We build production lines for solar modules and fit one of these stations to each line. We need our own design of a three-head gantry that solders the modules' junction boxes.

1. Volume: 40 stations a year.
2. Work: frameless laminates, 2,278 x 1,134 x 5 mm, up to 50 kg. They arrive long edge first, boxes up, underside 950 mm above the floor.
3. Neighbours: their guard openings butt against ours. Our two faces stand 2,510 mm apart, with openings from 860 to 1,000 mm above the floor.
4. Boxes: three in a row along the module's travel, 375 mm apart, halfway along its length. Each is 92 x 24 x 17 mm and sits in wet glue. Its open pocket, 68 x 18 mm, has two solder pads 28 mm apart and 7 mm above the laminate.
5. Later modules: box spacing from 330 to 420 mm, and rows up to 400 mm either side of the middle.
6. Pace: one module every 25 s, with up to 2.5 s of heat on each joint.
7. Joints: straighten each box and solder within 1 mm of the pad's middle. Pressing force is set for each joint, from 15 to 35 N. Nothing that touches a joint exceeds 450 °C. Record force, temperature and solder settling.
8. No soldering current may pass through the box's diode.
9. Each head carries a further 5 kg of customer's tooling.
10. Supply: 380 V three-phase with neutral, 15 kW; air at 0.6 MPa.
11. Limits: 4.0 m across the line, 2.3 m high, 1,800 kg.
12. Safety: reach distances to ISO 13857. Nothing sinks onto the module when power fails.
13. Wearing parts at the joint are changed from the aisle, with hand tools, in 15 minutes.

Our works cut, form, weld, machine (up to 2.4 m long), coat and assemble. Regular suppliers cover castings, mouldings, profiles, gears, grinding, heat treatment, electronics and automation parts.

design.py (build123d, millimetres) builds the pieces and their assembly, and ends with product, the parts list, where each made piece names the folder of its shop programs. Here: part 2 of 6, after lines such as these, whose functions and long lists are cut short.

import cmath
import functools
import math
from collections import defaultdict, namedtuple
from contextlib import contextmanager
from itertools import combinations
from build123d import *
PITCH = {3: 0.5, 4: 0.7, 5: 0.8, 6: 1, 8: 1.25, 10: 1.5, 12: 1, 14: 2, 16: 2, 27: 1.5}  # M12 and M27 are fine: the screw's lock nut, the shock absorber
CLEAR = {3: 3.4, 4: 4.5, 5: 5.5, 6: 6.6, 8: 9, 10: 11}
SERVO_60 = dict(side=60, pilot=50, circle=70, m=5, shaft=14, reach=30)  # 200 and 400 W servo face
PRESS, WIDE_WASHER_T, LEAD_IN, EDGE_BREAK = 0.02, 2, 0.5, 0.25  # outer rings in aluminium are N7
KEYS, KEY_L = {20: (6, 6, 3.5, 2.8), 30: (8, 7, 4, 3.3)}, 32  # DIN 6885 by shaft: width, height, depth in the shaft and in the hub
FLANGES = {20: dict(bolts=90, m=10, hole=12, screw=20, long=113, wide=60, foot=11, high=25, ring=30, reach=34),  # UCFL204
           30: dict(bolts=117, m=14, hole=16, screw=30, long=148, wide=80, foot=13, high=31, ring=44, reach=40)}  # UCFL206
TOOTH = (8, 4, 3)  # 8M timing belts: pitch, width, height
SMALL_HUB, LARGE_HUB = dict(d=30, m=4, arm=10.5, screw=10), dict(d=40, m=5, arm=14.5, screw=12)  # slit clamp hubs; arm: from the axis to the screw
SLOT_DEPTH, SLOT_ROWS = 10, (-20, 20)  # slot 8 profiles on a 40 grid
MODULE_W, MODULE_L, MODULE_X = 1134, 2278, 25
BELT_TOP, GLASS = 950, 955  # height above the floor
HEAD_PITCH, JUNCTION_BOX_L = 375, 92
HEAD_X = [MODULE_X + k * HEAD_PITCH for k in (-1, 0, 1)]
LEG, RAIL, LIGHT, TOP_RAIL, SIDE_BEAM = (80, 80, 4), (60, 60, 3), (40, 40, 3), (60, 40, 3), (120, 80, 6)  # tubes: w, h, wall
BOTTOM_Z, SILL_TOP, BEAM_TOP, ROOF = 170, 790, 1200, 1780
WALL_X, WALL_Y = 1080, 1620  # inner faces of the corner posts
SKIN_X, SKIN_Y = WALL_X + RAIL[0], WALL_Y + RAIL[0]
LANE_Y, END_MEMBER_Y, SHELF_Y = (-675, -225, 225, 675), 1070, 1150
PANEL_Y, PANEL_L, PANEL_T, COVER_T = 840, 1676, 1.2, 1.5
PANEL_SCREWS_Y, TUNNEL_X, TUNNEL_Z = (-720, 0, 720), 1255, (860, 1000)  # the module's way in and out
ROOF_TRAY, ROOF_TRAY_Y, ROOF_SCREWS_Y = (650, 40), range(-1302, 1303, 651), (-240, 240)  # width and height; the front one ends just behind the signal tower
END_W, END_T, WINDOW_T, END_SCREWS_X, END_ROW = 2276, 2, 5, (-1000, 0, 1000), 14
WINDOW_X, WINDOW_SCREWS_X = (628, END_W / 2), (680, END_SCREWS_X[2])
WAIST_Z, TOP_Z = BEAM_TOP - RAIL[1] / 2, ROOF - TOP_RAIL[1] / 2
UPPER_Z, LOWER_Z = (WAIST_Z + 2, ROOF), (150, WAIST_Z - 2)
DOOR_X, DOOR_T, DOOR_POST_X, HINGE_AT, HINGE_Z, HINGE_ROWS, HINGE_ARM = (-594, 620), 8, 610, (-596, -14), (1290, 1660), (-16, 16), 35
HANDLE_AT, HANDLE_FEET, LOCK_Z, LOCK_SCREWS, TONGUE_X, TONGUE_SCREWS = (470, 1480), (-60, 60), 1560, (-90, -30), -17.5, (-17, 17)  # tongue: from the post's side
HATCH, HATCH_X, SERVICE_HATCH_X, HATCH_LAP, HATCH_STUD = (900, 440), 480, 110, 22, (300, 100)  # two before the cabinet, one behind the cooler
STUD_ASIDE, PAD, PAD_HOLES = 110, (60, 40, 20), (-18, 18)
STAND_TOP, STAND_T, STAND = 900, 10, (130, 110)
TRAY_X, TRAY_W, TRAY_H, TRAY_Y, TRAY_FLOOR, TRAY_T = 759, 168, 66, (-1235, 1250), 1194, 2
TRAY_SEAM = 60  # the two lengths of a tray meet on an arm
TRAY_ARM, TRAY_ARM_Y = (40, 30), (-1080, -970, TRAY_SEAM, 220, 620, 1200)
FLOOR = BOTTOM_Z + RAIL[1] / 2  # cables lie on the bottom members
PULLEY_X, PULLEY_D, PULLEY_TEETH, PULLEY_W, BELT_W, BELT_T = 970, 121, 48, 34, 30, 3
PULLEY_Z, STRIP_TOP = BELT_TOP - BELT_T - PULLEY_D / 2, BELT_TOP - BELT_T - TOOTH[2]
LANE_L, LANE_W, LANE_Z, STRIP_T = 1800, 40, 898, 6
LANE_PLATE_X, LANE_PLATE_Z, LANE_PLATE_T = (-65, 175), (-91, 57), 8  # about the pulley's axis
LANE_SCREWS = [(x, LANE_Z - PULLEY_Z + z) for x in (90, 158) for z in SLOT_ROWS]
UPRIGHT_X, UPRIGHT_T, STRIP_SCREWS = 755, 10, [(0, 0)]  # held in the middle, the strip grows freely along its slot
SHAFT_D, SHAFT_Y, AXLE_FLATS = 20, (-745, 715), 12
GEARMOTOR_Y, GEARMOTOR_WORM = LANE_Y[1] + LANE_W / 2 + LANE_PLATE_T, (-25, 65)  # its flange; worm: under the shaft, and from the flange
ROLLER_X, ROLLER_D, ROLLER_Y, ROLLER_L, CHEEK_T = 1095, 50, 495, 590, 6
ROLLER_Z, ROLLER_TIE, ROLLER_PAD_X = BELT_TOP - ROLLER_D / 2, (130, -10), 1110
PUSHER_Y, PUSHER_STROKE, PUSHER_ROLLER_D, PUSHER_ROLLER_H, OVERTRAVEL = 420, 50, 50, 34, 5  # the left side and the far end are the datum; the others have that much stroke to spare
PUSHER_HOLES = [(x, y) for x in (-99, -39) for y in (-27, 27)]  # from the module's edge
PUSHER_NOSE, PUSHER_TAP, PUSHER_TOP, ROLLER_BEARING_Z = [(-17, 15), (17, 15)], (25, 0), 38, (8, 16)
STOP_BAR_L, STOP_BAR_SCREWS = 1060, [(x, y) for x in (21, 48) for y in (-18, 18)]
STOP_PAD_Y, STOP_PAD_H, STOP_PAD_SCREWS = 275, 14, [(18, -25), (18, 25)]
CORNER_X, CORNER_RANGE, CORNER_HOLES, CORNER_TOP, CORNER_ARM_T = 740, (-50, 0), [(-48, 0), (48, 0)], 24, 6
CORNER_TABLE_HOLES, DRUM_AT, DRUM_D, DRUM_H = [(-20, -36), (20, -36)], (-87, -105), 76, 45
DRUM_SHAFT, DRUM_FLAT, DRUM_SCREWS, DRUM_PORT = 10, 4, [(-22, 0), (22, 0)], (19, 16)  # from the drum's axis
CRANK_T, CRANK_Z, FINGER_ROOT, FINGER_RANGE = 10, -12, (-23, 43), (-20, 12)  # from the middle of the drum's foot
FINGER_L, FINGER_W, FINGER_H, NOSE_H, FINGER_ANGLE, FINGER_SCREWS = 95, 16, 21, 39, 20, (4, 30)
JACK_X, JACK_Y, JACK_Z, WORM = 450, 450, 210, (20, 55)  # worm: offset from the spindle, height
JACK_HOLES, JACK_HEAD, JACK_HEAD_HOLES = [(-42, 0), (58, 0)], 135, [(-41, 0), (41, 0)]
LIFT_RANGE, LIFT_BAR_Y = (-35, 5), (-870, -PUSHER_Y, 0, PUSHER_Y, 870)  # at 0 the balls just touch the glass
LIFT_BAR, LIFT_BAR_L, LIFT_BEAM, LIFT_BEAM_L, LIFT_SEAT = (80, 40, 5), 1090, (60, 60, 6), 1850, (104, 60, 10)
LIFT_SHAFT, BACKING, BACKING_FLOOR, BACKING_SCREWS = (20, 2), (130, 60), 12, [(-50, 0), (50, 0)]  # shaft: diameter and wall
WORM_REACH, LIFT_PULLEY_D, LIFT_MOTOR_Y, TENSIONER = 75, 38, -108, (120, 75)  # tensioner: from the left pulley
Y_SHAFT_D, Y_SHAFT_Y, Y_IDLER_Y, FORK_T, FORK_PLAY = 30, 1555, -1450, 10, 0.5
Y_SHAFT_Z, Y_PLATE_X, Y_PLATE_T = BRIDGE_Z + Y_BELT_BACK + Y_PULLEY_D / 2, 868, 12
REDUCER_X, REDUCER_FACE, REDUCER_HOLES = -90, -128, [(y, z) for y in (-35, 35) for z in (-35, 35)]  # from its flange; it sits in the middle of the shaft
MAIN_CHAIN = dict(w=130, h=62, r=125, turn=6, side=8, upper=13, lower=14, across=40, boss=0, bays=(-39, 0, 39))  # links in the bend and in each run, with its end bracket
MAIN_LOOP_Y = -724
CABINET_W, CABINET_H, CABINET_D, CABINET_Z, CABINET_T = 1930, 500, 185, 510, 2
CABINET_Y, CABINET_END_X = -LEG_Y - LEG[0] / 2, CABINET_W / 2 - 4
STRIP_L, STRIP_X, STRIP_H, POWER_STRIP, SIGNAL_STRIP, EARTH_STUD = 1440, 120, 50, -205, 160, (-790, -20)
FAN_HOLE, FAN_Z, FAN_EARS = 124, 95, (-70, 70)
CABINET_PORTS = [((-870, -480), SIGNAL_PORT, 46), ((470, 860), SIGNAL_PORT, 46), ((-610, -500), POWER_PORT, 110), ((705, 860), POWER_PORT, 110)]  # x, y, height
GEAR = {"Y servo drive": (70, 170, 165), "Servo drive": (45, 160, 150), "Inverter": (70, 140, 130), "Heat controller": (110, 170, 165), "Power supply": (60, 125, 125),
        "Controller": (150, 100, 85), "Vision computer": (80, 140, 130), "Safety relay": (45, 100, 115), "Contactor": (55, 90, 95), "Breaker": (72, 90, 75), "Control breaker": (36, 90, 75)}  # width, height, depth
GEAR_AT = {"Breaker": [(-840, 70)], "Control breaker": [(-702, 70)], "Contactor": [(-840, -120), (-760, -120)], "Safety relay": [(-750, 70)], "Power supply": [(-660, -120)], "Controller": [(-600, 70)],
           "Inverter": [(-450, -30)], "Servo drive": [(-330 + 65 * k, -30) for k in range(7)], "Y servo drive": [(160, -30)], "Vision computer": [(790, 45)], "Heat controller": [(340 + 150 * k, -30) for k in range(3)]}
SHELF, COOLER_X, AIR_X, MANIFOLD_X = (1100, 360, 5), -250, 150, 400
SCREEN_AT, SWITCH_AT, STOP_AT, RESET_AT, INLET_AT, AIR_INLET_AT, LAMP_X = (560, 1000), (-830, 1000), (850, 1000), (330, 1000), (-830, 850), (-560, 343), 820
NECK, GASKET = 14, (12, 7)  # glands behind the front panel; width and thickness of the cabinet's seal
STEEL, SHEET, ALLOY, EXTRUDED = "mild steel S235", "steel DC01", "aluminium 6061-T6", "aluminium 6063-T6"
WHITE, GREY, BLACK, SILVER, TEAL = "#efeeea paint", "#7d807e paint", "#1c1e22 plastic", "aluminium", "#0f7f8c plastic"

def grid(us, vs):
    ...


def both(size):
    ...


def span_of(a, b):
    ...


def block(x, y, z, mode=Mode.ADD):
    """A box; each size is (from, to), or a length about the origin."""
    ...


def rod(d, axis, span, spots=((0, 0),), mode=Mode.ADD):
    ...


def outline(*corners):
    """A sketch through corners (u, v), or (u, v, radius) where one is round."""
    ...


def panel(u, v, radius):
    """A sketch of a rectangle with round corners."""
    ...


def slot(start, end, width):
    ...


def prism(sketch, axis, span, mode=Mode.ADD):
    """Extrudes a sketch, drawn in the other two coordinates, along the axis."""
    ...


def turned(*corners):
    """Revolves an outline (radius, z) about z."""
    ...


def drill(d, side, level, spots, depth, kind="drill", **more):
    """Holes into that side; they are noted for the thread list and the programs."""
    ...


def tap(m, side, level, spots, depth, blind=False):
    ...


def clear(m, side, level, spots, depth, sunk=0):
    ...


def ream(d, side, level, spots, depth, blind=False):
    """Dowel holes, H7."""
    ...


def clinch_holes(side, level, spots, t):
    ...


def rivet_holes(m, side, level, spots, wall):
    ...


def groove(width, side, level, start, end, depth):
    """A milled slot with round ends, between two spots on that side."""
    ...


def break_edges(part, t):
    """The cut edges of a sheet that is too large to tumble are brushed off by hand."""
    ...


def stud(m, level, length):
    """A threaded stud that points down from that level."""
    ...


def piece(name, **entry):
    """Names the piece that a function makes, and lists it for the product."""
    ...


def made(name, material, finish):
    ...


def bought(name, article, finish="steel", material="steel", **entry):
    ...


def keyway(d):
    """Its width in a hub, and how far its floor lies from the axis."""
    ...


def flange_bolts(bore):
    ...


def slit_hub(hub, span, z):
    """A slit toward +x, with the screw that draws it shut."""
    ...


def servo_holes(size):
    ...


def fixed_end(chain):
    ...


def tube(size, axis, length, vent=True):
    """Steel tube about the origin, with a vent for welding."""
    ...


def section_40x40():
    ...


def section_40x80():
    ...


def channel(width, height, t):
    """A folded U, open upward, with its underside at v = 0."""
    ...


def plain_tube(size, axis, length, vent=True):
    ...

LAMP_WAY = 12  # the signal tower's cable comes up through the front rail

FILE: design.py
@made("Lintel", STEEL, WHITE)
def make_lintel():
    return plain_tube(LIGHT, "y", 2 * WALL_Y)


@made("Middle post", STEEL, WHITE)
def make_middle_post():
    return plain_tube(LIGHT, "z", ROOF - TOP_RAIL[1] - LIGHT[1] - BEAM_TOP)


DOOR_POST_Z = (BEAM_TOP, ROOF - TOP_RAIL[1])
HINGE_NUTS = [(0, z + v - sum(DOOR_POST_Z) / 2) for z in HINGE_Z for v in HINGE_ROWS]
LOCK_NUTS = [(0, LOCK_Z + v - sum(DOOR_POST_Z) / 2) for v in LOCK_SCREWS]


@made("Door post", STEEL, WHITE)
def make_door_post():
    with BuildPart() as part:
        tube(TOP_RAIL, "z", DOOR_POST_Z[1] - DOOR_POST_Z[0])
        rivet_holes(5, "-y", -TOP_RAIL[1] / 2, HINGE_NUTS, TOP_RAIL[2])
        rivet_holes(5, "-x", -TOP_RAIL[0] / 2, LOCK_NUTS, TOP_RAIL[2])
    return part.part


@made("Pad", STEEL, WHITE)
def make_pad():
    with BuildPart() as part:
        block(PAD[0], PAD[1], (0, PAD[2]))
        tap(6, "-y", -PAD[1] / 2, grid(PAD_HOLES, [PAD[2] / 2]), 16, blind=True)
    return part.part


@made("Stand post", STEEL, WHITE)
def make_stand_post():
    return plain_tube(LIGHT, "z", STAND_TOP - STAND_T - SILL_TOP)


@made("Stand plate", STEEL, WHITE)
def make_stand_plate():
    with BuildPart() as part:
        prism(panel(*STAND, 6), "z", (-STAND_T, 0))
        tap(5, "+z", 0, [(y, x + MODULE_L / 2 - END_MEMBER_Y) for x, y in PUSHER_HOLES] + CORNER_HOLES, STAND_T)
    return part.part


@made("Tray arm", STEEL, WHITE)
def make_tray_arm():
    with BuildPart() as part:
        block(TRAY_W + 2, *TRAY_ARM)
    return part.part


CHAIN_TRAY_NUTS = [(y, MAIN_LOOP_Y + x) for x, y in fixed_end(MAIN_CHAIN)]


@made("Chain tray", SHEET, WHITE)
def make_chain_tray():
    with BuildPart() as part:
        prism(channel(TRAY_W, TRAY_H, TRAY_T), "y", (TRAY_Y[0], TRAY_SEAM))
        fillet(part.edges().filter_by(Axis.X).group_by(Axis.Z)[-1].group_by(Axis.Y)[0], 12)
        break_edges(part, TRAY_T)
    return part.part


@made("Rear chain tray", SHEET, WHITE)
def make_rear_chain_tray():
    with BuildPart() as part:
        prism(channel(TRAY_W, TRAY_H, TRAY_T), "y", (TRAY_SEAM, TRAY_Y[1]))
        break_edges(part, TRAY_T)
        clinch_holes("+z", TRAY_T, CHAIN_TRAY_NUTS, TRAY_T)
    return part.part


@made("Y bearing plate", STEEL, WHITE)
def make_y_bearing_plate():
    foot = BEAM_TOP - Y_SHAFT_Z
    with BuildPart() as part:
        prism(outline((-60, foot), (60, foot), (60, 20, 15), (25, 80, 15), (-25, 80, 15), (-60, 20, 15)), "x", (0, Y_PLATE_T))
        drill(42, "+x", Y_PLATE_T, [(0, 0)], Y_PLATE_T)
        tap(FLANGES[Y_SHAFT_D]["m"], "+x", Y_PLATE_T, [(y, z) for z, y in flange_bolts(Y_SHAFT_D)], Y_PLATE_T)
    return part.part


@made("Y reducer plate", STEEL, WHITE)
def make_y_reducer_plate():  # it stands on the rear waist rail
    foot, near, far = BEAM_TOP - Y_SHAFT_Z, WALL_Y + 2 * RAIL[2] - Y_SHAFT_Y, SKIN_Y - 2 * RAIL[2] - Y_SHAFT_Y
    with BuildPart() as part:
        prism(outline((near, foot), (far, foot), (far, -30, 15), (48, 48, 8), (-48, 48, 8), (-48, -48, 8), (0, -48, 15)), "x", (0, Y_PLATE_T))
        drill(42, "+x", Y_PLATE_T, [(0, 0)], Y_PLATE_T)
        clear(6, "+x", Y_PLATE_T, REDUCER_HOLES, Y_PLATE_T)
    return part.part


def idler_fork(foot):
    with BuildPart() as part:
        prism(outline((-70, foot), (70, foot), (32, -20, 20), (32, 25, 10), (-32, 25, 10), (-32, -20, 20)), "x", FORK_T)
        prism(slot((-11, 0), (11, 0), FORK_T), "x", FORK_T, Mode.SUBTRACT)
        tap(6, "+y", 32, [(0, 0)], 17.5)  # its screw tensions the belt along the slot
    return part.part


@made("Inner idler fork", STEEL, WHITE)
def make_inner_idler_fork():
    return idler_fork(BEAM_TOP - Y_SHAFT_Z)


@made("Outer idler fork", STEEL, WHITE)
def make_outer_idler_fork():
    return idler_fork(BEAM_TOP - Y_SHAFT_Z - 55)


@made("Absorber block", STEEL, WHITE)
def make_absorber_block():
    with BuildPart() as part:
        block(*TRAY_ARM, (-65, 22))
        tap(27, "+y", TRAY_ARM[1] / 2, [(0, 0)], TRAY_ARM[1])
    return part.part


@made("Jack seat", STEEL, WHITE)
def make_jack_seat():
    with BuildPart() as part:
        prism(panel((-55, 75), (-125, 45), 6), "z", (-10, 0))
        tap(6, "+z", 0, JACK_HOLES, 10)
    return part.part


@made("Lift motor plate", STEEL, WHITE)
def make_lift_motor_plate():
    with BuildPart() as part:
        prism(outline((-38, -WORM[1]), (38, -WORM[1]), (38, 38, 8), (-38, 38, 8)), "y", (0, 10))
        drill(SERVO_60["pilot"] + 0.4, "-y", 0, [(0, 0)], 10)
        tap(5, "-y", 0, servo_holes(SERVO_60), 10)
    return part.part


@made("Service shelf", STEEL, WHITE)
def make_service_shelf():
    with BuildPart() as part:
        prism(panel(SHELF[0], SHELF[1] - 20, 10), "z", (0, SHELF[2]))
        break_edges(part, SHELF[2])
        tap(5, "+z", SHELF[2], grid([COOLER_X - 215, COOLER_X + 215], both(100)) + grid([AIR_X - 90, AIR_X + 90, MANIFOLD_X - 90, MANIFOLD_X + 90], [0]), SHELF[2])
    return part.part


STRIP_EARS = grid(both(STRIP_L / 2 + 8), [0])


def gear_screws(name):
    return grid([0], both(GEAR[name][1] / 2 + 7))


CABINET_NUTS = grid([STRIP_X + x for x, _ in STRIP_EARS], (POWER_STRIP, SIGNAL_STRIP)) + [(x, y + v) for name, spots in GEAR_AT.items() for x, y in spots for _, v in gear_screws(name)]


@made("Cabinet", SHEET, WHITE)
def make_cabinet():
    with BuildPart() as part:
        prism(channel(CABINET_H, CABINET_D, CABINET_T), "x", CABINET_W)
        for span, y, height in CABINET_PORTS:
            prism(panel(span, (y - height / 2, y + height / 2), 12), "z", (0, CABINET_T), Mode.SUBTRACT)
        clinch_holes("+z", CABINET_T, CABINET_NUTS, CABINET_T)
        drill(6, "+z", CABINET_T, [EARTH_STUD], CABINET_T, "seat")
    return part.part


@made("Cabinet end", SHEET, WHITE)
def make_cabinet_end():
    half = CABINET_H / 2 - CABINET_T
    with BuildPart() as part:
        prism(outline((-half, CABINET_D), (-half, CABINET_T, CABINET_T), (half, CABINET_T, CABINET_T), (half, CABINET_D)), "x", CABINET_T)
        prism(panel(FAN_HOLE, (FAN_Z - FAN_HOLE / 2, FAN_Z + FAN_HOLE / 2), 3), "x", CABINET_T, Mode.SUBTRACT)
        clinch_holes("+x", CABINET_T / 2, grid(FAN_EARS, [FAN_Z]), CABINET_T)
    return part.part


# ================================================================ panels
UPPER_ROWS, LOWER_ROWS = (WAIST_Z, TOP_Z), (BOTTOM_Z, SILL_TOP - RAIL[1] / 2)


def side_sheet(edge, lip, rows):
    """From its free edge to the lip that roofs or floors the module's tunnel."""
    t, reach = PANEL_T, TUNNEL_X - SKIN_X
    inner = lip + math.copysign(t, edge - lip)
    with BuildPart() as part:
        prism(outline((0, edge), (0, lip, 2 * t), (reach, lip), (reach, inner), (t, inner, t), (t, edge)), "y", PANEL_L)
        drill(6.5, "+x", t, grid(PANEL_SCREWS_Y, rows), t)
        break_edges(part, t)
    return part.part


@made("Side panel", SHEET, WHITE)
def make_side_panel():
    return side_sheet(ROOF, TUNNEL_Z[1], UPPER_ROWS)


@made("Side skirt", SHEET, WHITE)
def make_side_skirt():
    return side_sheet(LOWER_Z[0], TUNNEL_Z[0], LOWER_ROWS)


UPPER_SCREWS = grid(END_SCREWS_X, (WAIST_Z + END_ROW, TOP_Z))
LOWER_SCREWS = grid(END_SCREWS_X, (BOTTOM_Z + END_ROW, WAIST_Z - END_ROW))
WINDOW_SCREWS = grid(WINDOW_SCREWS_X, (WAIST_Z + END_ROW, TOP_Z))
EARTH_SPOT = (SWITCH_AT[0] + STUD_ASIDE, SWITCH_AT[1])
HATCH_SCREWS = grid((-HATCH[0] / 2 - 12, 0, HATCH[0] / 2 + 12), both(HATCH[1] / 2 + 12))


def hatch_nuts(*middles):
    return [(middle + x, CABINET_Z + z) for middle in middles for x, z in HATCH_SCREWS]


def hatch_openings(*middles):
    for x in middles:
        prism(Pos(x, CABINET_Z) * panel(*HATCH, 10), "y", (-END_T, 0), Mode.SUBTRACT)
    clinch_holes("-y", -END_T, hatch_nuts(*middles), END_T)


def hatch_cover():
    prism(panel(HATCH[0] + 2 * HATCH_LAP, HATCH[1] + 2 * HATCH_LAP, 10), "y", (-COVER_T, 0))
    drill(5, "-y", -COVER_T, HATCH_SCREWS, COVER_T)


def end_sheet(heights, screws):
    prism(panel(END_W, heights, 3), "y", (-END_T, 0))
    drill(6.5, "-y", -END_T, screws, END_T)


def lower_sheet():
    end_sheet(LOWER_Z, LOWER_SCREWS)
    prism(panel(2 * TUNNEL_X, TUNNEL_Z, 3), "y", (-END_T, 0))  # its ears close the ends of the tunnels


def device_holes(at, ears, way_d):
    clinch_holes("-y", -END_T, [(at[0] + x, at[1]) for x in both(ears)], END_T)
    drill(way_d, "-y", -END_T, [at], END_T)


@made("Rear wall", SHEET, WHITE)
def make_rear_wall():
    with BuildPart() as part:
        end_sheet(UPPER_Z, UPPER_SCREWS)
        break_edges(part, END_T)
    return part.part


ROOF_SCREWS = grid(both(WALL_X + RAIL[0] / 2), ROOF_SCREWS_Y)


@made("Roof tray", SHEET, WHITE)
def make_roof_tray():
    """Its upturned edges carry it from one side of the frame to the other."""
    with BuildPart() as part:
        prism(channel(*ROOF_TRAY, PANEL_T), "x", END_W)
        drill(6.5, "+z", PANEL_T, ROOF_SCREWS, PANEL_T)
        break_edges(part, PANEL_T)
    return part.part


@made("Front window", "acrylic", "clear")
def make_front_window():  # one on each side of the door
    with BuildPart() as part:
        prism(panel(WINDOW_X, UPPER_Z, 3), "y", WINDOW_T)
        drill(6.5, "-y", -WINDOW_T / 2, WINDOW_SCREWS, WINDOW_T)
    return part.part


LOCK_X = DOOR_POST_X - TOP_RAIL[0] / 2
DOOR_INSIDE_SCREWS = [(HINGE_AT[0] + HINGE_ARM, z + v) for z in HINGE_Z for v in HINGE_ROWS] + [(HANDLE_AT[0], HANDLE_AT[1] + v) for v in HANDLE_FEET]
DOOR_OUTSIDE_SCREWS = [(LOCK_X + TONGUE_X, LOCK_Z + v) for v in TONGUE_SCREWS]


@made("Door", "acrylic", "clear")
def make_door():
    with BuildPart() as part:
        prism(panel(DOOR_X, (UPPER_Z[0] + 2, UPPER_Z[1] - 2), 6), "y", (-DOOR_T, 0))
        drill(6, "-y", -DOOR_T, DOOR_INSIDE_SCREWS + DOOR_OUTSIDE_SCREWS, DOOR_T)
    return part.part


DOOR_HINGE = "screw-on hinge for guard doors, 60 high, offset 8, opens 180 degrees"
HINGE_SCREWS = grid([-DOOR_POST_X - HINGE_AT[0]], HINGE_ROWS)


@bought("Hinge base", DOOR_HINGE, BLACK, "zinc", grams=110)
def make_hinge_base():
    with BuildPart() as part:
        block((-30, -6.2), (0, -HINGE_AT[1]), 60)
        for span in ((-30, -10.1), (10.1, 30)):
            block((-7, 0), (0, 6), span)
            rod(12, "z", span)
        rod(5, "z", 60)
        clear(5, "-y", 0, HINGE_SCREWS, -HINGE_AT[1], sunk=6)
    return part.part


@bought("Hinge leaf", DOOR_HINGE, BLACK, "zinc", grams=90)
def make_hinge_leaf():
    t = -HINGE_AT[1] - DOOR_T
    with BuildPart() as part:
        block((6.2, 45), (0, t), 60)
        block((0, 7), (0, t), 20)
        rod(12, "z", 20)
        rod(5.1, "z", 20, mode=Mode.SUBTRACT)
        tap(5, "+y", t, grid([HINGE_ARM], HINGE_ROWS), t)
    return part.part


@bought("Door handle", "bow handle, centres 120, tapped M5", BLACK, "aluminium", grams=90)
def make_door_handle():
    low, high = HANDLE_FEET
    with BuildPart() as part:
        prism(outline((0, low - 7), (0, low + 7), (-34, low + 7, 8), (-34, high - 7, 8), (0, high - 7), (0, high + 7), (-46, high + 7, 20), (-46, low - 7, 20)), "x", 18)
        tap(5, "+y", 0, grid([0], HANDLE_FEET), 12, blind=True)
    return part.part


@bought("Guard lock", "guard locking safety switch 24 V, two NC contacts, 1300 N", "red plastic", "PA6", grams=380)
def make_guard_lock():  # about the post's front edge
    with BuildPart() as part:
        block((-35, 0), (9, 49), (-110, 30))
        block((TONGUE_X - 4, TONGUE_X + 4), (9, 36), 16, Mode.SUBTRACT)
        clear(5, "-x", -35, grid([TOP_RAIL[1] / 2], LOCK_SCREWS), 35, sunk=12)
    return part.part


@bought("Lock tongue", "straight tongue for a guard locking switch", "zinc steel", grams=70)
def make_lock_tongue():
    with BuildPart() as part:
        block((TONGUE_X - 10, TONGUE_X + 10), (0, 8), 48)
        block((TONGUE_X - 1.5, TONGUE_X + 1.5), (8, 32), 12)
        tap(5, "-y", 0, grid([TONGUE_X], TONGUE_SCREWS), 8)
    return part.part


@made("Front panel", SHEET, WHITE)
def make_front_panel():
    with BuildPart() as part:
        lower_sheet()
        device_holes(STOP_AT, 44, 20)
        device_holes(RESET_AT, 30, 20)
        device_holes(SWITCH_AT, 54, 50)
        device_holes(INLET_AT, 54, 50)
        device_holes(SCREEN_AT, 148, 30)
        drill(6, "-y", -END_T, [EARTH_SPOT], END_T, "seat")
        hatch_openings(*both(HATCH_X))
        break_edges(part, END_T)
    return part.part


@bought("Cabinet gasket", "self-adhesive closed-cell foam strip 12 x 7", BLACK, "foam", grams=60)
def make_cabinet_gasket():  # the cabinet's rim squeezes it to 5
    (wide, t), w, h = GASKET, 2 * CABINET_END_X, CABINET_H - CABINET_T
    with BuildPart() as part:
        block(w + wide, (0, t), h + wide)
        block(w - wide, (0, t), h - wide, Mode.SUBTRACT)
    return part.part


@made("Cabinet cover", SHEET, WHITE)
def make_cabinet_cover():
    with BuildPart() as part:
        hatch_cover()
        drill(6, "-y", -COVER_T, [HATCH_STUD], COVER_T, "seat")
        break_edges(part, COVER_T)
    return part.part


@made("Rear panel", SHEET, WHITE)
def make_rear_panel():
    with BuildPart() as part:
        lower_sheet()
        device_holes(STOP_AT, 44, 20)
        device_holes(AIR_INLET_AT, 30, 30)
        hatch_openings(SERVICE_HATCH_X)
        break_edges(part, END_T)
    return part.part


@made("Service cover", SHEET, WHITE)
def make_service_cover():
    middle = -COOLER_X - SERVICE_HATCH_X
    with BuildPart() as part:
        hatch_cover()
        for z in range(-200, 80, 20):
            prism(slot((middle - 180, z), (middle + 180, z), 8), "y", (-COVER_T, 0), Mode.SUBTRACT)  # the cooler's air
        break_edges(part, COVER_T)
    return part.part


# ================================================================ cabinet gear and services
def gear_case(name):
    w, h, d = GEAR[name]
    with BuildPart() as part:
        prism(panel(w, h, 3), "z", (0, d - 12))
        block(min(w - 8, 30), h + 28, (0, 3))
        block(w - 16, (4 - h / 2, 28 - h / 2), (d - 12, d))  # power plug
        block(w - 16, (h / 2 - 28, h / 2 - 4), (d - 12, d))  # signal plug
        clear(4, "+z", 3, gear_screws(name), 3)
    return part.part


@bought("Y servo drive", "servo drive 750 W 220 V, 5.5 A rated, 17 A peak, brake output, safe torque off", BLACK, "PC", grams=1400)
def make_y_servo_drive():
    return gear_case("Y servo drive")


@bought("Servo drive", "servo drive 400 W 220 V, 2.8 A rated, 10 A peak, brake output, safe torque off", BLACK, "PC", grams=900)
def make_servo_drive():
    return gear_case("Servo drive")


@bought("Inverter", "frequency inverter 0.4 kW 380 V, 1.5 A, safe torque off", "dark grey plastic", "PC", grams=1100)
def make_inverter():
    return gear_case("Inverter")


@bought("Heat controller", "two-channel pulse heat controller 2 x 1.2 kW 380 V, each channel with current limit, thermocouple input and over-temperature cut-out", "light grey paint", grams=5500)
def make_heat_controller():
    return gear_case("Heat controller")


@bought("Power supply", "power supply 24 V 20 A", SILVER, "aluminium", grams=1300)
def make_power_supply():
    return gear_case("Power supply")


@bought("Controller", "PLC with motion bus, field bus and vision link, 24 V, 32 inputs, 32 outputs", "dark grey plastic", "PC", grams=600)
def make_controller():
    return gear_case("Controller")


@bought("Vision computer", "fanless industrial computer 24 V 60 W with four GigE camera ports", BLACK, "aluminium", grams=1800)
def make_vision_computer():
    return gear_case("Vision computer")


@bought("Safety relay", "two-channel safety relay 24 V for stop buttons and guard lock, with manual reset and contacts delayed by 0.3 s", "yellow plastic", "PC", grams=300)
def make_safety_relay():
    return gear_case("Safety relay")


@bought("Contactor", "contactor 380 V 32 A, 24 V coil", "light grey plastic", "PC", grams=550)
def make_contactor():
    return gear_case("Contactor")


@bought("Breaker", "four-pole circuit breaker 380 V 32 A with earth terminal", "white plastic", "PC", grams=500)
def make_breaker():
    return gear_case("Breaker")


@bought("Control breaker", "two-pole circuit breaker 220 V 6 A", "white plastic", "PC", grams=230)
def make_control_breaker():
    return gear_case("Control breaker")


def filter_grille(depth):
    """Louvres and filter mat outside z = 0; the duct reaches that far in."""
    with BuildPart() as part:
        prism(panel(156, 156, 6), "z", (0, 14))
        block(FAN_HOLE - 4, FAN_HOLE - 4, (-depth, 0))
        rod(114, "z", (-depth, 8), mode=Mode.SUBTRACT)
        with Locations((0, 0, 11)), GridLocations(0, 11, 1, 10):
            Box(110, 7, 6, mode=Mode.SUBTRACT)
        clear(4, "+z", 14, grid(FAN_EARS, [0]), 14, sunk=11)
    return part.part


@bought("Filter fan", "filter fan 24 V 8 W, 100 m3/h, for a 124 square opening", "light grey plastic", "ABS", grams=520)
def make_filter_fan():
    return filter_grille(55)


@bought("Outlet filter", "outlet filter for a 124 square opening", "light grey plastic", "ABS", grams=150)
def make_outlet_filter():
    return filter_grille(10)


def wall_box(w, h, d, way_d=0):
    """A case on z = 0 with an ear on each side; its gland reaches through a hole of way_d in the panel."""
    prism(panel(w, h, 6), "z", (0, d))
    block(w + 32, 20, (0, 3))
    if way_d:
        rod(way_d - 1, "z", (-END_T - NECK, 0))
    clear(4, "+z", 3, grid(both(w / 2 + 8), [0]), 3)


@bought("Terminal strip", "rail with feed-through, fuse and earth terminals 500 V 41 A, and with screened couplings for encoder, camera and thermocouple cables", "light grey plastic", "PA6", grams=2600)
def make_terminal_strip():
    with BuildPart() as part:
        wall_box(STRIP_L, 40, STRIP_H)
    return part.part


@piece("Earth stud", bought="STUD M6x15")
def make_earth_stud():
    with BuildPart() as part:
        turned((0, 0), (3, 0), (3, 14.4), (2.4, 15), (0, 15))
    return part.part


@bought("Earth lug", "ring lug M6 for earth, with toothed lock washer and flange nut", "zinc steel", grams=8)
def make_earth_lug():
    with BuildPart() as part:
        with BuildSketch():
            RegularPolygon(5, 6, major_radius=False)
        extrude(amount=10)
        rod(14, "z", (0, 3))
        tap(6, "+z", 10, [(0, 0)], 10)
    return part.part


@piece("Beam earth stud", bought="ROD M6x25")
def make_beam_earth_stud():
    with BuildPart() as part:
        rod(6, "z", (-25, 0))
    return part.part


@bought("Stop button case", "emergency stop button in its case, two NC contacts, 24 V, with gland", "yellow plastic", "PC", grams=160)
def make_stop_button_case():
    with BuildPart() as part:
        wall_box(72, 72, 50, 20)
    return part.part


@bought("Stop button", "emergency stop button in its case, two NC contacts, 24 V, with gland", "red plastic", "PC", grams=30)
def make_stop_button():
    with BuildPart() as part:
        turned((0, 50), (12, 50), (12, 66), (20, 66), (20, 78, 6), (0, 80))
    return part.part


@bought("Reset button", "illuminated reset button in its case, 24 V, with gland", "#1659c9 plastic", "PC", grams=90)
def make_reset_button():
    with BuildPart() as part:
        wall_box(44, 44, 40, 20)
        rod(24, "z", (40, 48))
    return part.part


@bought("Main switch", "lockable main switch 380 V 40 A in its case, with gland", "red plastic", "PC", grams=420)
def make_main_switch():
    with BuildPart() as part:
        wall_box(92, 110, 65, 50)
        rod(60, "z", (65, 72))
        block(14, 56, (72, 92))
    return part.part


@bought("Supply inlet", "five-pole appliance inlet 380 V 32 A, with gland", "red plastic", "PA6", grams=450)
def make_supply_inlet():
    with BuildPart() as part:
        wall_box(92, 100, 30, 50)
        rod(64, "z", (30, 80))
        rod(56, "z", (40, 80), mode=Mode.SUBTRACT)
    return part.part


@bought("Air inlet", "lockable air shut-off valve with panel flange and gland, for a 12 mm tube", "dark grey paint", "aluminium", grams=210)
def make_air_inlet():
    with BuildPart() as part:
        wall_box(44, 44, 34, 30)
        rod(20, "z", (34, 56))
        block(12, (22, 40), (8, 28))
        rod(9, "z", (10, 56), mode=Mode.SUBTRACT)
    return part.part


@bought("Touch screen", "touch panel 10 inch, 24 V 12 W", BLACK, "ABS", grams=1400)
def make_touch_screen():
    with BuildPart() as part:
        wall_box(280, 210, 42, 30)
        block(224, 150, (40, 42), Mode.SUBTRACT)
    return part.part


@bought("Signal tower", "three-colour LED signal tower with buzzer, 24 V 5 W, with gland", "#e0a010 plastic", "PC", grams=450)
def make_signal_tower():
    with BuildPart() as part:
        wall_box(36, 36, 16, LAMP_WAY)
        rod(20, "z", (16, 70))
        rod(46, "z", (70, 220))
        for k in range(3):
            rod(50, "z", (92 + 42 * k, 131 + 42 * k))
    return part.part


@bought("Water cooler", "recirculating water cooler 220 V 600 W, 4 L/min, with level and flow switches", "light grey paint", grams=26000)
def make_water_cooler():
    with BuildPart() as part:
        prism(panel(400, 300, 10), "z", (0, 380))
        block(460, 240, (0, 3))
        rod(220, "y", (147, 150), [(0, 200)], Mode.SUBTRACT)
        clear(5, "+z", 3, grid(both(215), both(100)), 3)
    return part.part


@bought("Air unit", "air filter, regulator 0.6 MPa, pressure switch and dump valve 24 V, G1/2", "dark grey paint", "aluminium", grams=1900)
def make_air_unit():
    with BuildPart() as part:
        block(200, 60, (0, 3))
        block(150, 56, (110, 165))
        rod(48, "z", (3, 110), grid(both(45), [0]))
        rod(40, "z", (165, 215), [(45, 0)])
        clear(5, "+z", 3, grid(both(90), [0]), 3)
    return part.part


@bought("Pusher valves", "valve island, ten 5/2 solenoid valves 24 V 1 W in two pressure zones, 0.6 and 0.3 MPa, with field bus node and 24 switch inputs", "light grey plastic", "aluminium", grams=1100)
def make_pusher_valves():
    with BuildPart() as part:
        block(200, 60, (0, 3))
        block(150, 80, (3, 30))
        with Locations((0, 0, 50)), GridLocations(15, 0, 10, 1):
            Box(14, 100, 40)
        clear(5, "+z", 3, grid(both(90), [0]), 3)
    return part.part


@bought("Sensor", "photoelectric sensor 24 V PNP", BLACK, "ABS", grams=20)
def make_sensor():
    with BuildPart() as part:
        block(12, (6, 28), (0, 14))
        block(12, (-6, 6), (0, 4))
        clear(4, "+z", 4, [(0, 0)], 4)
    return part.part


# ================================================================ conveyor
@made("Lane profile", EXTRUDED, SILVER)
def make_lane_profile():
    floor = LANE_W / 2 - SLOT_DEPTH
    with BuildPart() as part:
        prism(section_40x80(), "x", LANE_L)
        clear(6, "-y", -floor, [(s * (PULLEY_X - x), PULLEY_Z + z - LANE_Z) for s in both(1) for x, z in LANE_SCREWS], 2 * floor)
        tap(6, "-y", -floor, grid([x - UPRIGHT_X for x in PAD_HOLES], SLOT_ROWS), 2 * floor)
        tap(6, "+y", floor, grid([x + UPRIGHT_X for x in PAD_HOLES], SLOT_ROWS), 2 * floor)
        tap(4, "+z", 40 - SLOT_DEPTH, STRIP_SCREWS, 12, blind=True)
    return part.part


def section_wear_strip():
    """Its lips guide the belt, and its foot runs in the profile's slot."""
    edge, lip = LANE_W / 2 - 1, BELT_W / 2 + 0.25
    right = [(7.5, -STRIP_T - 6), (7.5, -STRIP_T - 3.8), (3.8, -STRIP_T - 3.8), (3.8, -STRIP_T), (edge, -STRIP_T), (edge, 4), (lip, 4), (lip, 0)]
    return outline(*right, *[(-y, z) for y, z in reversed(right)])


@made("Wear strip", "acetal (POM)", "#1d8a55 plastic")
def make_wear_strip():
    with BuildPart() as part:
        prism(section_wear_strip(), "x", LANE_L)
        drill(CLEAR[4], "+z", 0, STRIP_SCREWS, STRIP_T + 6, countersink=9.6)
    return part.part

def lane_plate(driven, tapped):
    """About the pulley's axis, with the lane toward +x."""
    (x0, x1), (z0, z1), t = LANE_PLATE_X, LANE_PLATE_Z, LANE_PLATE_T
    with BuildPart() as part:
        prism(outline((x0, z0, 6), (x1, z0, 3), (x1, z1, 3), (x0, z1, 52)), "y", t)
        (tap if tapped else clear)(6, "+y", t / 2, LANE_SCREWS, t)
        drill(CLEAR[6], "+y", t / 2, [(124, z) for _, z in LANE_SCREWS[:2]], t)
        if driven:
            drill(28, "+y", t / 2, [(0, 0)], t)
            tap(FLANGES[SHAFT_D]["m"], "+y", t / 2, flange_bolts(SHAFT_D), t)
        else:
            prism(panel((-50, 22), AXLE_FLATS + 0.3, 3), "y", t, Mode.SUBTRACT)
            clear(4, "-x", x0, [(0, 0)], -50 - x0)  # its screw draws the axle along the slot and tensions the belt
    return part.part


@made("Near drive plate", STEEL, GREY)
def make_near_drive_plate():
    return lane_plate(driven=True, tapped=False)


@made("Far drive plate", STEEL, GREY)
def make_far_drive_plate():
    return lane_plate(driven=True, tapped=True)


@made("Near idler plate", STEEL, GREY)
def make_near_idler_plate():
    return lane_plate(driven=False, tapped=False)


@made("Far idler plate", STEEL, GREY)
def make_far_idler_plate():
    return lane_plate(driven=False, tapped=True)


UPRIGHT_TOP_HOLES = grid(PAD_HOLES, [LANE_Z + z - SILL_TOP for z in SLOT_ROWS])
PAD_SCREWS = grid(PAD_HOLES, [PAD[2] / 2])


@made("Lane upright", ALLOY, "#e2e3e6 paint")
def make_lane_upright():
    with BuildPart() as part:
        prism(panel(PAD[0], (1.5, 146), 3), "y", (-UPRIGHT_T, 0))
        clear(6, "-y", -UPRIGHT_T, UPRIGHT_TOP_HOLES, UPRIGHT_T)
        drill(8.5, "-y", -UPRIGHT_T, PAD_SCREWS, UPRIGHT_T)  # room to level the lane
    return part.part


def tooth_gaps(d, teeth, width):
    with PolarLocations(d / 2 - 0.8, teeth):
        Cylinder(2.5, width, mode=Mode.SUBTRACT)


@bought("Drive pulley", "timing belt pulley 8M, 48 teeth, for a 30 mm belt, bore 20 with keyway", SILVER, "aluminium", grams=980)
def make_drive_pulley():
    r, w, bore, (wide, floor) = PULLEY_D / 2, PULLEY_W / 2, SHAFT_D / 2, keyway(SHAFT_D)
    with BuildPart() as part:
        turned((bore, 0.5 - w), (bore + 0.5, -w), (r, -w), (r, w), (bore + 0.5, w), (bore, w - 0.5))
        tooth_gaps(PULLEY_D, PULLEY_TEETH, PULLEY_W)
        block(wide, (0, floor), PULLEY_W, Mode.SUBTRACT)
        drill(9, "+y", r, [(0, 0)], r - 28)
        tap(8, "+y", 28, [(0, 0)], 18)
    return part.part


def idler_bore():
    """Two seats for 6004 bearings, with a shoulder between them."""
    w, r = PULLEY_W / 2, (42 - PRESS) / 2
    return [(r + 0.5, w), (r, w - 0.5), (r, w - 12), (18, w - 12), (18, 12 - w), (r, 12 - w), (r, 0.5 - w), (r + 0.5, -w)]


@made("Idler pulley", ALLOY, SILVER)
def make_idler_pulley():
    r, w = PULLEY_D / 2 - TOOTH[2], PULLEY_W / 2
    with BuildPart() as part:
        turned((r - 1, -w), (r, 1 - w), (r, w - 1), (r - 1, w), *idler_bore())
    return part.part


def axle(w):
    """Two seats for 6004 bearings, with a shoulder between them."""
    seat, shoulder = 10.005, PULLEY_W / 2 - 12
    turned((0, -w), (seat - 0.5, -w), (seat, 0.5 - w), (seat, -shoulder), (12.5, -shoulder), (12.5, shoulder), (seat, shoulder), (seat, w - 0.5), (seat - 0.5, w), (0, w))


@made("Idler axle", "steel C45", "steel")
def make_idler_axle():  # it slides between the welded and coated forks until its screws clamp them on it
    w = (LANE_W - FORK_PLAY) / 2
    with BuildPart() as part:
        axle(w)
        tap(8, "+z", w, [(0, 0)], 14)
        tap(8, "-z", -w, [(0, 0)], 14)
        drill(8 - PITCH[8], "+z", w, [(0, 0)], 2 * w, None)
    return part.part


TENSION_SCREWS = grid([0], both((LANE_W + LANE_PLATE_T) / 2))


@made("Lane axle", "steel C45", "steel")
def make_lane_axle():
    with BuildPart() as part:
        axle(LANE_W / 2 + LANE_PLATE_T)
        for (side, level), z in grid((("-y", -10.5), ("+y", 10.5)), both(LANE_W / 2 + 5)):
            groove(10, side, level, (-16, z), (16, z), 10.5 - AXLE_FLATS / 2)  # flats, which slide in the plates' slots
        tap(4, "-x", -10.005, TENSION_SCREWS, 20.01)
    return part.part


def timing_belt(length, d, back, width, phase=0):
    """From a toothed pulley at -x to a plain idler, on which the tips of its teeth run."""
    (pitch, wide, high), r, end = TOOTH, d / 2, length / 2
    teeth = [k * pitch + phase for k in range(3 - int(end / pitch), int(end / pitch) - 1)]  # those round the pulleys are left off
    strand = [corner for x in teeth for corner in ((x - wide / 2 - 0.5, r), (x, r - high), (x + wide / 2 + 0.5, r))]
    with BuildPart() as part:
        with BuildSketch(Plane.XZ):
            SlotCenterToCenter(length, 2 * (r + back))
            with BuildLine():
                Polyline((-end, r), *strand, (end, r - high))
                ThreePointArc((end, r - high), (end + r - high, 0), (end, high - r))
                Polyline((end, high - r), *[(x, -z) for x, z in reversed(strand)], (-end, -r))
                ThreePointArc((-end, -r), (-end - r, 0), (-end, r))
            make_face(mode=Mode.SUBTRACT)
        extrude(amount=width / 2, both=True)
    return part.part


@bought("Conveyor belt", "steel-corded polyurethane timing belt 8M, 30 wide, 4264 long, welded endless", TEAL, "rubber", grams=750)
def make_conveyor_belt():
    return timing_belt(2 * PULLEY_X, PULLEY_D, BELT_T, BELT_W)


def line_shaft(d, span, keys):
    wide, _, sunk, _ = KEYS[d]
    with BuildPart() as part:
        rod(d, "y", span)
        for y in keys:
            groove(wide, "+z", d / 2, (0, y - (KEY_L - wide) / 2), (0, y + (KEY_L - wide) / 2), sunk)
    return part.part


@made("Conveyor shaft", "steel C45", "steel")
def make_conveyor_shaft():
    return line_shaft(SHAFT_D, SHAFT_Y, sorted([*LANE_Y, GEARMOTOR_Y + GEARMOTOR_WORM[1]]))


GEARMOTOR = "worm geared motor 400 W 380 V, 20:1, 70 rpm, 38 N m, hollow shaft 20 with keyway, with encoder"


@bought("Conveyor gearmotor", GEARMOTOR, "#2f3540 paint", "aluminium", grams=8800)
def make_conveyor_gearmotor():  # worm and motor lie under the shaft, and its top 13 under the belts
    foot, drop = FLANGES[SHAFT_D]["foot"], GEARMOTOR_WORM[0]
    with BuildPart() as part:
        prism(panel(116, 70, 12), "z", (0, foot))
        rod(64, "z", (foot, 30))
        prism(panel(100, (-70, 50), 12), "z", (30, 100))
        rod(70, "x", (-75, -50), [GEARMOTOR_WORM])
        rod(110, "x", (-265, -75), [GEARMOTOR_WORM])
        block((-190, -110), (drop - 30, drop + 30), (110, 150))  # terminal box
        rod(30.1, "z", (0, 100), mode=Mode.SUBTRACT)
        rod(70.1, "z", (54.95, 75.05), mode=Mode.SUBTRACT)
        for s in both(1):
            block(span_of(34 * s, 56 * s), 22, (foot, 102), Mode.SUBTRACT)  # the way to its screws
        clear(FLANGES[SHAFT_D]["m"], "+z", foot, flange_bolts(SHAFT_D), foot)
    return part.part


@bought("Conveyor gearmotor output", GEARMOTOR, grams=700)
def make_conveyor_gearmotor_output():
    wide, floor = keyway(SHAFT_D)
    with BuildPart() as part:
        turned((10, 2), (15, 2), (15, 55), (32, 55), (32, 75), (15, 75), (15, 114), (10, 114))
        block(wide, (0, floor), (2, 114), Mode.SUBTRACT)
        tap(5, "-y", -15, [(0, 108)], 6)
    return part.part


ROLLER = "conveyor roller 50 x 580, rubber on steel, two ball bearings, axle tapped M8"


@bought("Transfer roller", ROLLER, BLACK, grams=1300)
def make_transfer_roller():
    with BuildPart() as part:
        rod(ROLLER_D, "y", ROLLER_L - 10)
        rod(15.1, "y", ROLLER_L, mode=Mode.SUBTRACT)
        rod(ROLLER_D - 8, "y", ROLLER_L - 40, mode=Mode.SUBTRACT)
    return part.part


@bought("Transfer roller axle", ROLLER, grams=800)
def make_transfer_roller_axle():
    with BuildPart() as part:
        rod(15, "y", ROLLER_L)
        rod(22, "y", ROLLER_L - 40.2)
        tap(8, "+y", ROLLER_L / 2, [(0, 0)], 18)
        tap(8, "-y", -ROLLER_L / 2, [(0, 0)], 18)
    return part.part


CHEEK_PAD_SCREWS = [(ROLLER_PAD_X - ROLLER_X + x, SILL_TOP + z - ROLLER_Z) for x, z in PAD_SCREWS]


@made("Roller cheek", STEEL, "#d5d8da paint")
def make_roller_cheek():
    foot = SILL_TOP - ROLLER_Z
    with BuildPart() as part:
        prism(outline((-15, foot), (45, foot), (45, -45, 15), (160, -45, 8), (160, 22, 8), (-32, 22, 30), (-32, -70, 20)), "y", CHEEK_T)
        prism(panel((48, 100), (-26, 4), 10), "y", CHEEK_T, Mode.SUBTRACT)
        clear(8, "+y", CHEEK_T / 2, [(0, 0), ROLLER_TIE], CHEEK_T)
        clear(6, "+y", CHEEK_T / 2, CHEEK_PAD_SCREWS, CHEEK_T)
        drill(6, "+y", CHEEK_T / 2, [(28, 8), (74, 13), (-18, -38)], CHEEK_T)
    return part.part


@made("Roller tie", EXTRUDED, SILVER)
def make_roller_tie():
    with BuildPart() as part:
        prism(section_40x40(), "y", ROLLER_L)
        tap(8, "+y", ROLLER_L / 2, [(0, 0)], 18)
        tap(8, "-y", -ROLLER_L / 2, [(0, 0)], 18)
    return part.part


# ================================================================ pushers; x runs outward from the module's edge
PUSHER = "guided air cylinder, bore 20, stroke 50, 0.6 MPa, with stroke adjuster and reed switches"
FAR_STOP = "guided air cylinder, bore 25, stroke 50, 0.6 MPa, with stroke adjuster and reed switches"


def pusher_cylinder(width, height):
    with BuildPart() as part:
        block((-120, -17), width, (0, height))
        rod(10.1, "x", (-118, -17), grid((-16, 0, 16), [18]), Mode.SUBTRACT)
        clear(5, "+z", height, PUSHER_HOLES, height, sunk=height - 15)
    return part.part


def pusher_rod(width):
    with BuildPart() as part:
        block((-16, -5), width - 2, (3, 33))
        rod(10, "x", (-116, -16), grid((-16, 0, 16), [18]))
        tap(5, "+x", -5, PUSHER_NOSE, 11)
    return part.part


@bought("Pusher cylinder", PUSHER, SILVER, "aluminium", grams=620)
def make_pusher_cylinder():
    return pusher_cylinder(80, 36)


@bought("Pusher rod", PUSHER, grams=330)
def make_pusher_rod():
    return pusher_rod(80)


@bought("Far stop cylinder", FAR_STOP, SILVER, "aluminium", grams=850)
def make_far_stop_cylinder():
    return pusher_cylinder(92, 42)


@bought("Far stop rod", FAR_STOP, grams=400)
def make_far_stop_rod():
    return pusher_rod(92)


@made("Pusher block", ALLOY, SILVER)
def make_pusher_block():
    with BuildPart() as part:
        prism(outline((-5, 8), (9, 8), (9, 26, 6), (55, 26), (55, PUSHER_TOP), (-5, PUSHER_TOP)), "y", 50)
        clear(5, "+x", 9, PUSHER_NOSE, 14)
        tap(8, "+z", PUSHER_TOP, [PUSHER_TAP], 12)
        clear(6, "+z", PUSHER_TOP, STOP_BAR_SCREWS, 12)
    return part.part


@made("Pusher roller", "acetal (POM)", "white plastic")
def make_pusher_roller():
    r, high, seat, top = PUSHER_ROLLER_D / 2, PUSHER_ROLLER_H, (28 - 0.08) / 2, ROLLER_BEARING_Z[1]  # a 6001 bearing is pressed in from below
    with BuildPart() as part:
        turned((seat + LEAD_IN, 1), (r - 1, 1), (r, 2), (r, high - 1), (r - 1, high), (15, high), (15, top + 3), (11, top + 3), (11, top), (seat, top), (seat, 1 + LEAD_IN))
    return part.part


@made("Roller stud", "steel C45", "blackened steel")
def make_roller_stud():
    seat, (low, high) = 6.005, ROLLER_BEARING_Z
    with BuildPart() as part:
        turned((4.2, 0), (8, 0), (8, low), (seat, low), (seat, high - 0.5), (seat - 0.3, high - 0.2), (4.2, high - 0.2))
    return part.part


@made("Stop bar", ALLOY, WHITE)
def make_stop_bar():
    with BuildPart() as part:
        prism(panel((6, 86), STOP_BAR_L, 8), "z", (0, 10))
        tap(6, "+z", 10, STOP_BAR_SCREWS, 10)
        tap(4, "+z", 10, [(x, y + at) for at in both(STOP_PAD_Y) for x, y in STOP_PAD_SCREWS], 10)
    return part.part


@made("Stop pad", "acetal (POM)", "#b9c8e6 plastic")
def make_stop_pad():
    with BuildPart() as part:
        prism(panel((0, 28), 80, 3), "z", (0, STOP_PAD_H))
        clear(4, "+z", STOP_PAD_H, STOP_PAD_SCREWS, STOP_PAD_H, sunk=STOP_PAD_H - 7)
    return part.part


CORNER_SLIDE = "air cylinder with slide table, bore 16, stroke 50, 0.6 MPa, with reed switches"
CORNER_LUG, CORNER_REACH = (38, 30), 40  # the piston's lug under the table, and how far from the middle it stops


@bought("Corner slide", CORNER_SLIDE, "#55585c paint", "aluminium", grams=520)
def make_corner_slide():
    with BuildPart() as part:
        block(84, 100, (0, 14))
        block(112, 100, (0, 8))
        prism(outline((-14, 14), (-20, 6), (20, 6), (14, 14)), "y", 100, Mode.SUBTRACT)
        block(CORNER_LUG[0] + 0.1, 2 * CORNER_REACH + 0.1, (1, 6), Mode.SUBTRACT)
        rod(10, "x", (42, 56), grid(both(30), [9]))  # flow controls
        clear(5, "+z", 8, CORNER_HOLES, 8)
    return part.part


@bought("Corner slide table", CORNER_SLIDE, "#85898d paint", "aluminium", grams=280)
def make_corner_slide_table():
    with BuildPart() as part:
        block(80, 100, (14.2, CORNER_TOP))
        prism(outline((-13.7, 14.2), (-19.8, 6.05), (19.8, 6.05), (13.7, 14.2)), "y", 100)
        block(CORNER_LUG[0], (CORNER_REACH - CORNER_LUG[1], CORNER_REACH), (1.1, 7))
        tap(5, "+z", CORNER_TOP, CORNER_TABLE_HOLES, 9.8)
        drill(4, "+z", CORNER_TOP, grid((-28, 0, 28), (0, 30)), 6)
    return part.part


def on_finger(*distances):
    """Spots along the right-hand finger, from the drum's axis."""
    angle = math.radians(FINGER_ANGLE)
    return [(FINGER_ROOT[0] - d * math.cos(angle), FINGER_ROOT[1] - d * math.sin(angle)) for d in distances]


@made("Corner arm", ALLOY, SILVER)
def make_corner_arm():
    t, (x, y) = CORNER_ARM_T, DRUM_AT
    with BuildPart() as part:
        prism(outline((34, -22, 6), (-36, -22, 6), (x - 30, y + 12, 20), (x - 30, y - 28, 20), (x + 22, y - 28, 20), (34, -56, 10)), "z", t)
        clear(5, "+z", t / 2, CORNER_TABLE_HOLES + [(x + u, y + v) for u, v in DRUM_SCREWS], t)
        drill(DRUM_SHAFT + 2, "+z", t / 2, [DRUM_AT], t)
    return part.part


CORNER_DRUM = "rotary vane air actuator 76 x 45 with spring return, 2 N m at 0.3 MPa, adjustable stops, shaft 10 with a flat"


@bought("Corner drum", CORNER_DRUM, "#f1f1f4 paint", "aluminium", grams=420)
def make_corner_drum():
    """Air goes in at either port; the other one vents the spring's side."""
    r, seam = DRUM_D / 2, DRUM_H - 9
    with BuildPart() as part:
        turned((0, 0), (r, 0, 1.5), (r, seam - 1), (r - 1, seam), (r, seam + 1), (r, DRUM_H, 4), (0, DRUM_H))
        rod(DRUM_SHAFT + 0.05, "z", (0, 36), mode=Mode.SUBTRACT)
        rod(30.1, "z", (13.95, 30.05), mode=Mode.SUBTRACT)
        tap(5, "-z", 0, DRUM_SCREWS, 12)
        tap(5, "+z", DRUM_H, grid(both(DRUM_PORT[0]), DRUM_PORT[1:]), 6)
    return part.part


@bought("Corner drum shaft", CORNER_DRUM, grams=110)
def make_corner_drum_shaft():
    end = CRANK_Z - CRANK_T / 2
    with BuildPart() as part:
        rod(DRUM_SHAFT, "z", (end, 35))
        rod(30, "z", (14, 30))
        block(DRUM_SHAFT, (-DRUM_SHAFT, -DRUM_FLAT), (end, -3), Mode.SUBTRACT)
    return part.part


ELBOW_MOUTH = (20, 13)


@bought("Tube elbow", "push-in elbow M5 for a 6 mm tube", "white plastic", "brass", grams=7)
def make_tube_elbow():
    reach, z = ELBOW_MOUTH
    with BuildPart() as part:
        turned((0, 0), (6, 0), (6, 4), (5, 4), (5, z), (0, z))
        revolve(Plane.XY.offset(z) * outline((-6, 0), (-6, 5.5, 4), (8, 5.5), (8, 6), (reach - 3, 6), (reach - 3, 4.5), (reach - 1.5, 4.5), (reach - 1.5, 6), (reach, 6), (reach, 0)), Axis((0, 0, z), (1, 0, 0)))
        stud(5, 0, 5)
        rod(2.5, "z", (-5, z), mode=Mode.SUBTRACT)
        rod(3, "x", (-2, reach), [(0, z)], Mode.SUBTRACT)
    return part.part


@made("Corner crank", STEEL, "#cdb612 paint")
def make_corner_crank():
    hub, screws = 13, on_finger(*FINGER_SCREWS)
    with BuildPart() as part:
        rod(2 * hub, "z", CRANK_T)
        prism(slot((0, 0), FINGER_ROOT, FINGER_W), "z", CRANK_T)
        prism(slot(FINGER_ROOT, screws[-1], FINGER_W), "z", CRANK_T)
        ream(DRUM_SHAFT, "+z", CRANK_T / 2, [(0, 0)], CRANK_T)
        tap(4, "+z", CRANK_T / 2, screws, CRANK_T)
        tap(5, "-y", -hub, [(0, 0)], hub - DRUM_FLAT)
    return part.part


@made("Corner finger", "acetal (POM)", "#cdb612 plastic")
def make_corner_finger():
    """It passes under the glass; its nose presses the near edge, close to the corner, toward the far stop."""
    with BuildPart() as part:
        prism(slot((0, 0), (FINGER_L, 0), FINGER_W), "z", (0, FINGER_H))
        rod(FINGER_W, "z", (FINGER_H, NOSE_H), [(FINGER_L, 0)])
        clear(4, "+z", FINGER_H, grid(FINGER_SCREWS, [0]), FINGER_H, sunk=5)
    return part.part


# ================================================================ module lift
JACK = "worm gear lead screw jack 2.5 kN, Tr16x4, 4:1, self-locking, stroke 40, guided spindle"


@bought("Jack housing", JACK, "#3c4f73 paint", "aluminium", grams=900)
def make_jack_housing():
    with BuildPart() as part:
        block((-32, 48), 64, (0, 75))
        block((-52, 68), 64, (0, 10))
        rod(40, "z", (75, 84))
        rod(16.05, "z", (1, 84), mode=Mode.SUBTRACT)
        rod(10.1, "y", 64, [WORM], Mode.SUBTRACT)
        rod(22.5, "y", 40.1, [WORM], Mode.SUBTRACT)
        clear(6, "+z", 10, JACK_HOLES, 10)
    return part.part


@bought("Jack worm", JACK, grams=170)
def make_jack_worm():
    with BuildPart() as part:
        rod(10, "y", 2 * WORM_REACH, [WORM])
        rod(22, "y", 40, [WORM])
    return part.part


@bought("Jack spindle", JACK, grams=300)
def make_jack_spindle():
    with BuildPart() as part:
        rod(16, "z", (3 - LIFT_RANGE[0], JACK_HEAD))
        block(LIFT_SEAT[0], 36, (JACK_HEAD - 10, JACK_HEAD))
        tap(6, "+z", JACK_HEAD, JACK_HEAD_HOLES, 10)
    return part.part


@made("Lift shaft", STEEL, "steel")
def make_lift_shaft():
    """Drawn tube: it would whirl at 5400 rpm, and turns at 3000."""
    (d, wall), length = LIFT_SHAFT, 2 * (JACK_Y - WORM_REACH - 3)
    with BuildPart() as part:
        rod(d, "y", length)
        rod(d - 2 * wall, "y", length, mode=Mode.SUBTRACT)
    return part.part


LIFT_HUB_Z = -17


@bought("Lift pulley", "timing belt pulley 5M, 24 teeth, for a 15 mm belt, bore 10 with slit clamp hub", SILVER, "aluminium", grams=70)
def make_lift_pulley():
    r = LIFT_PULLEY_D / 2
    with BuildPart() as part:
        turned((5, -23), (SMALL_HUB["d"] / 2, -23), (SMALL_HUB["d"] / 2, -10), (r + 3, -10), (r + 3, -8.5), (r, -8.5), (r, 8.5), (r + 3, 8.5), (r + 3, 10), (5, 10))
        slit_hub(SMALL_HUB, (-23, -10), LIFT_HUB_Z)
    return part.part


@bought("Lift belt", "timing belt 5M, 15 wide, 1945 long", BLACK, "rubber", grams=110)
def make_lift_belt():  # its teeth are left off
    outside, inside = (offset(outline((0, 0), (2 * JACK_X, 0), TENSIONER), LIFT_PULLEY_D / 2 + t) for t in (2, 0))
    with BuildPart() as part:
        prism(outside, "y", 15)
        prism(inside, "y", 15, Mode.SUBTRACT)
    return part.part


TENSIONER_UNIT = "belt tensioner: slotted arm with a 5M idler of 24 teeth on ball bearings"
TENSIONER_DROP = JACK_Z + WORM[1] + TENSIONER[1] - FLOOR - PAD[2] / 2  # from the idler to its pad's screws
TENSIONER_FACE = WORM_REACH - 12 - RAIL[0] / 2  # from the belt to the pad


@bought("Tensioner arm", TENSIONER_UNIT, "zinc steel", grams=560)
def make_tensioner_arm():
    with BuildPart() as part:
        prism(panel(PAD[0], (-TENSIONER_DROP - 25, 20), 8), "y", (-TENSIONER_FACE, 8 - TENSIONER_FACE))
        rod(16, "y", (8 - TENSIONER_FACE, 14))
        rod(24, "y", 14)
        for x in PAD_HOLES:
            prism(slot((x, -TENSIONER_DROP - 15), (x, 15 - TENSIONER_DROP), CLEAR[6]), "y", (-TENSIONER_FACE, 8 - TENSIONER_FACE), Mode.SUBTRACT)
    return part.part


@bought("Tensioner idler", TENSIONER_UNIT, SILVER, "aluminium", grams=60)
def make_tensioner_idler():
    r = LIFT_PULLEY_D / 2
    with BuildPart() as part:
        turned((8.03, -10), (r + 3, -10), (r + 3, -8.5), (r, -8.5), (r, 8.5), (r + 3, 8.5), (r + 3, 10), (8.03, 10), (8.03, 7.03), (12.03, 7.03), (12.03, -7.03), (8.03, -7.03))
    return part.part


LIFT_BEAM_Z = JACK_Z + JACK_HEAD + LIFT_SEAT[2]
LIFT_POST = (LIFT_BEAM_Z + LIFT_BEAM[1] + LIFT_SEAT[2], STAND_TOP - LIFT_BAR[1])


@made("Lift seat", STEEL, WHITE)
def make_lift_seat():
    with BuildPart() as part:
        prism(panel(*LIFT_SEAT[:2], 6), "z", (0, LIFT_SEAT[2]))
        clear(6, "+z", LIFT_SEAT[2], JACK_HEAD_HOLES, LIFT_SEAT[2])
    return part.part


@made("Lift beam", STEEL, WHITE)
def make_lift_beam():
    with BuildPart() as part:
        tube(LIFT_BEAM, "y", LIFT_BEAM_L, vent=False)
        tap(6, "+z", LIFT_BEAM[1] / 2, [(0, y + x) for y in LIFT_BAR_Y for x, _ in JACK_HEAD_HOLES], LIFT_BEAM[2])
    return part.part


@made("Lift post", STEEL, WHITE)
def make_lift_post():
    return plain_tube(LIGHT, "z", LIFT_POST[1] - LIFT_POST[0])


@made("Lift bar", STEEL, WHITE)
def make_lift_bar():
    top, wall = LIFT_BAR[1] / 2, LIFT_BAR[2]
    with BuildPart() as part:
        tube(LIFT_BAR, "x", LIFT_BAR_L, vent=False)
        tap(5, "+z", top, [(s * (MODULE_W / 2 + x - spare), y) for s, spare in ((-1, 0), (1, OVERTRAVEL)) for x, y in PUSHER_HOLES], wall)
        tap(6, "+z", top, [(x - MODULE_X + u, v) for x in HEAD_X for u, v in [(0, 0), *BACKING_SCREWS]], wall)
        tap(4, "+z", top, [(HEAD_PITCH / 2, 0)], wall)
    return part.part


@bought("Ball unit", "ball transfer unit 30 x 50 with M6 stud and acetal ball, 200 N", "zinc steel", grams=130)
def make_ball_unit():
    high = BELT_TOP - STAND_TOP
    with BuildPart() as part:
        turned((0, 0), (10, 0), (10, 22), (15, 24), (15, high - 8), (9, high - 5), (0, high - 5))
        with Locations((0, 0, high - 10)):
            Sphere(10)
        stud(6, 0, 10)
    return part.part
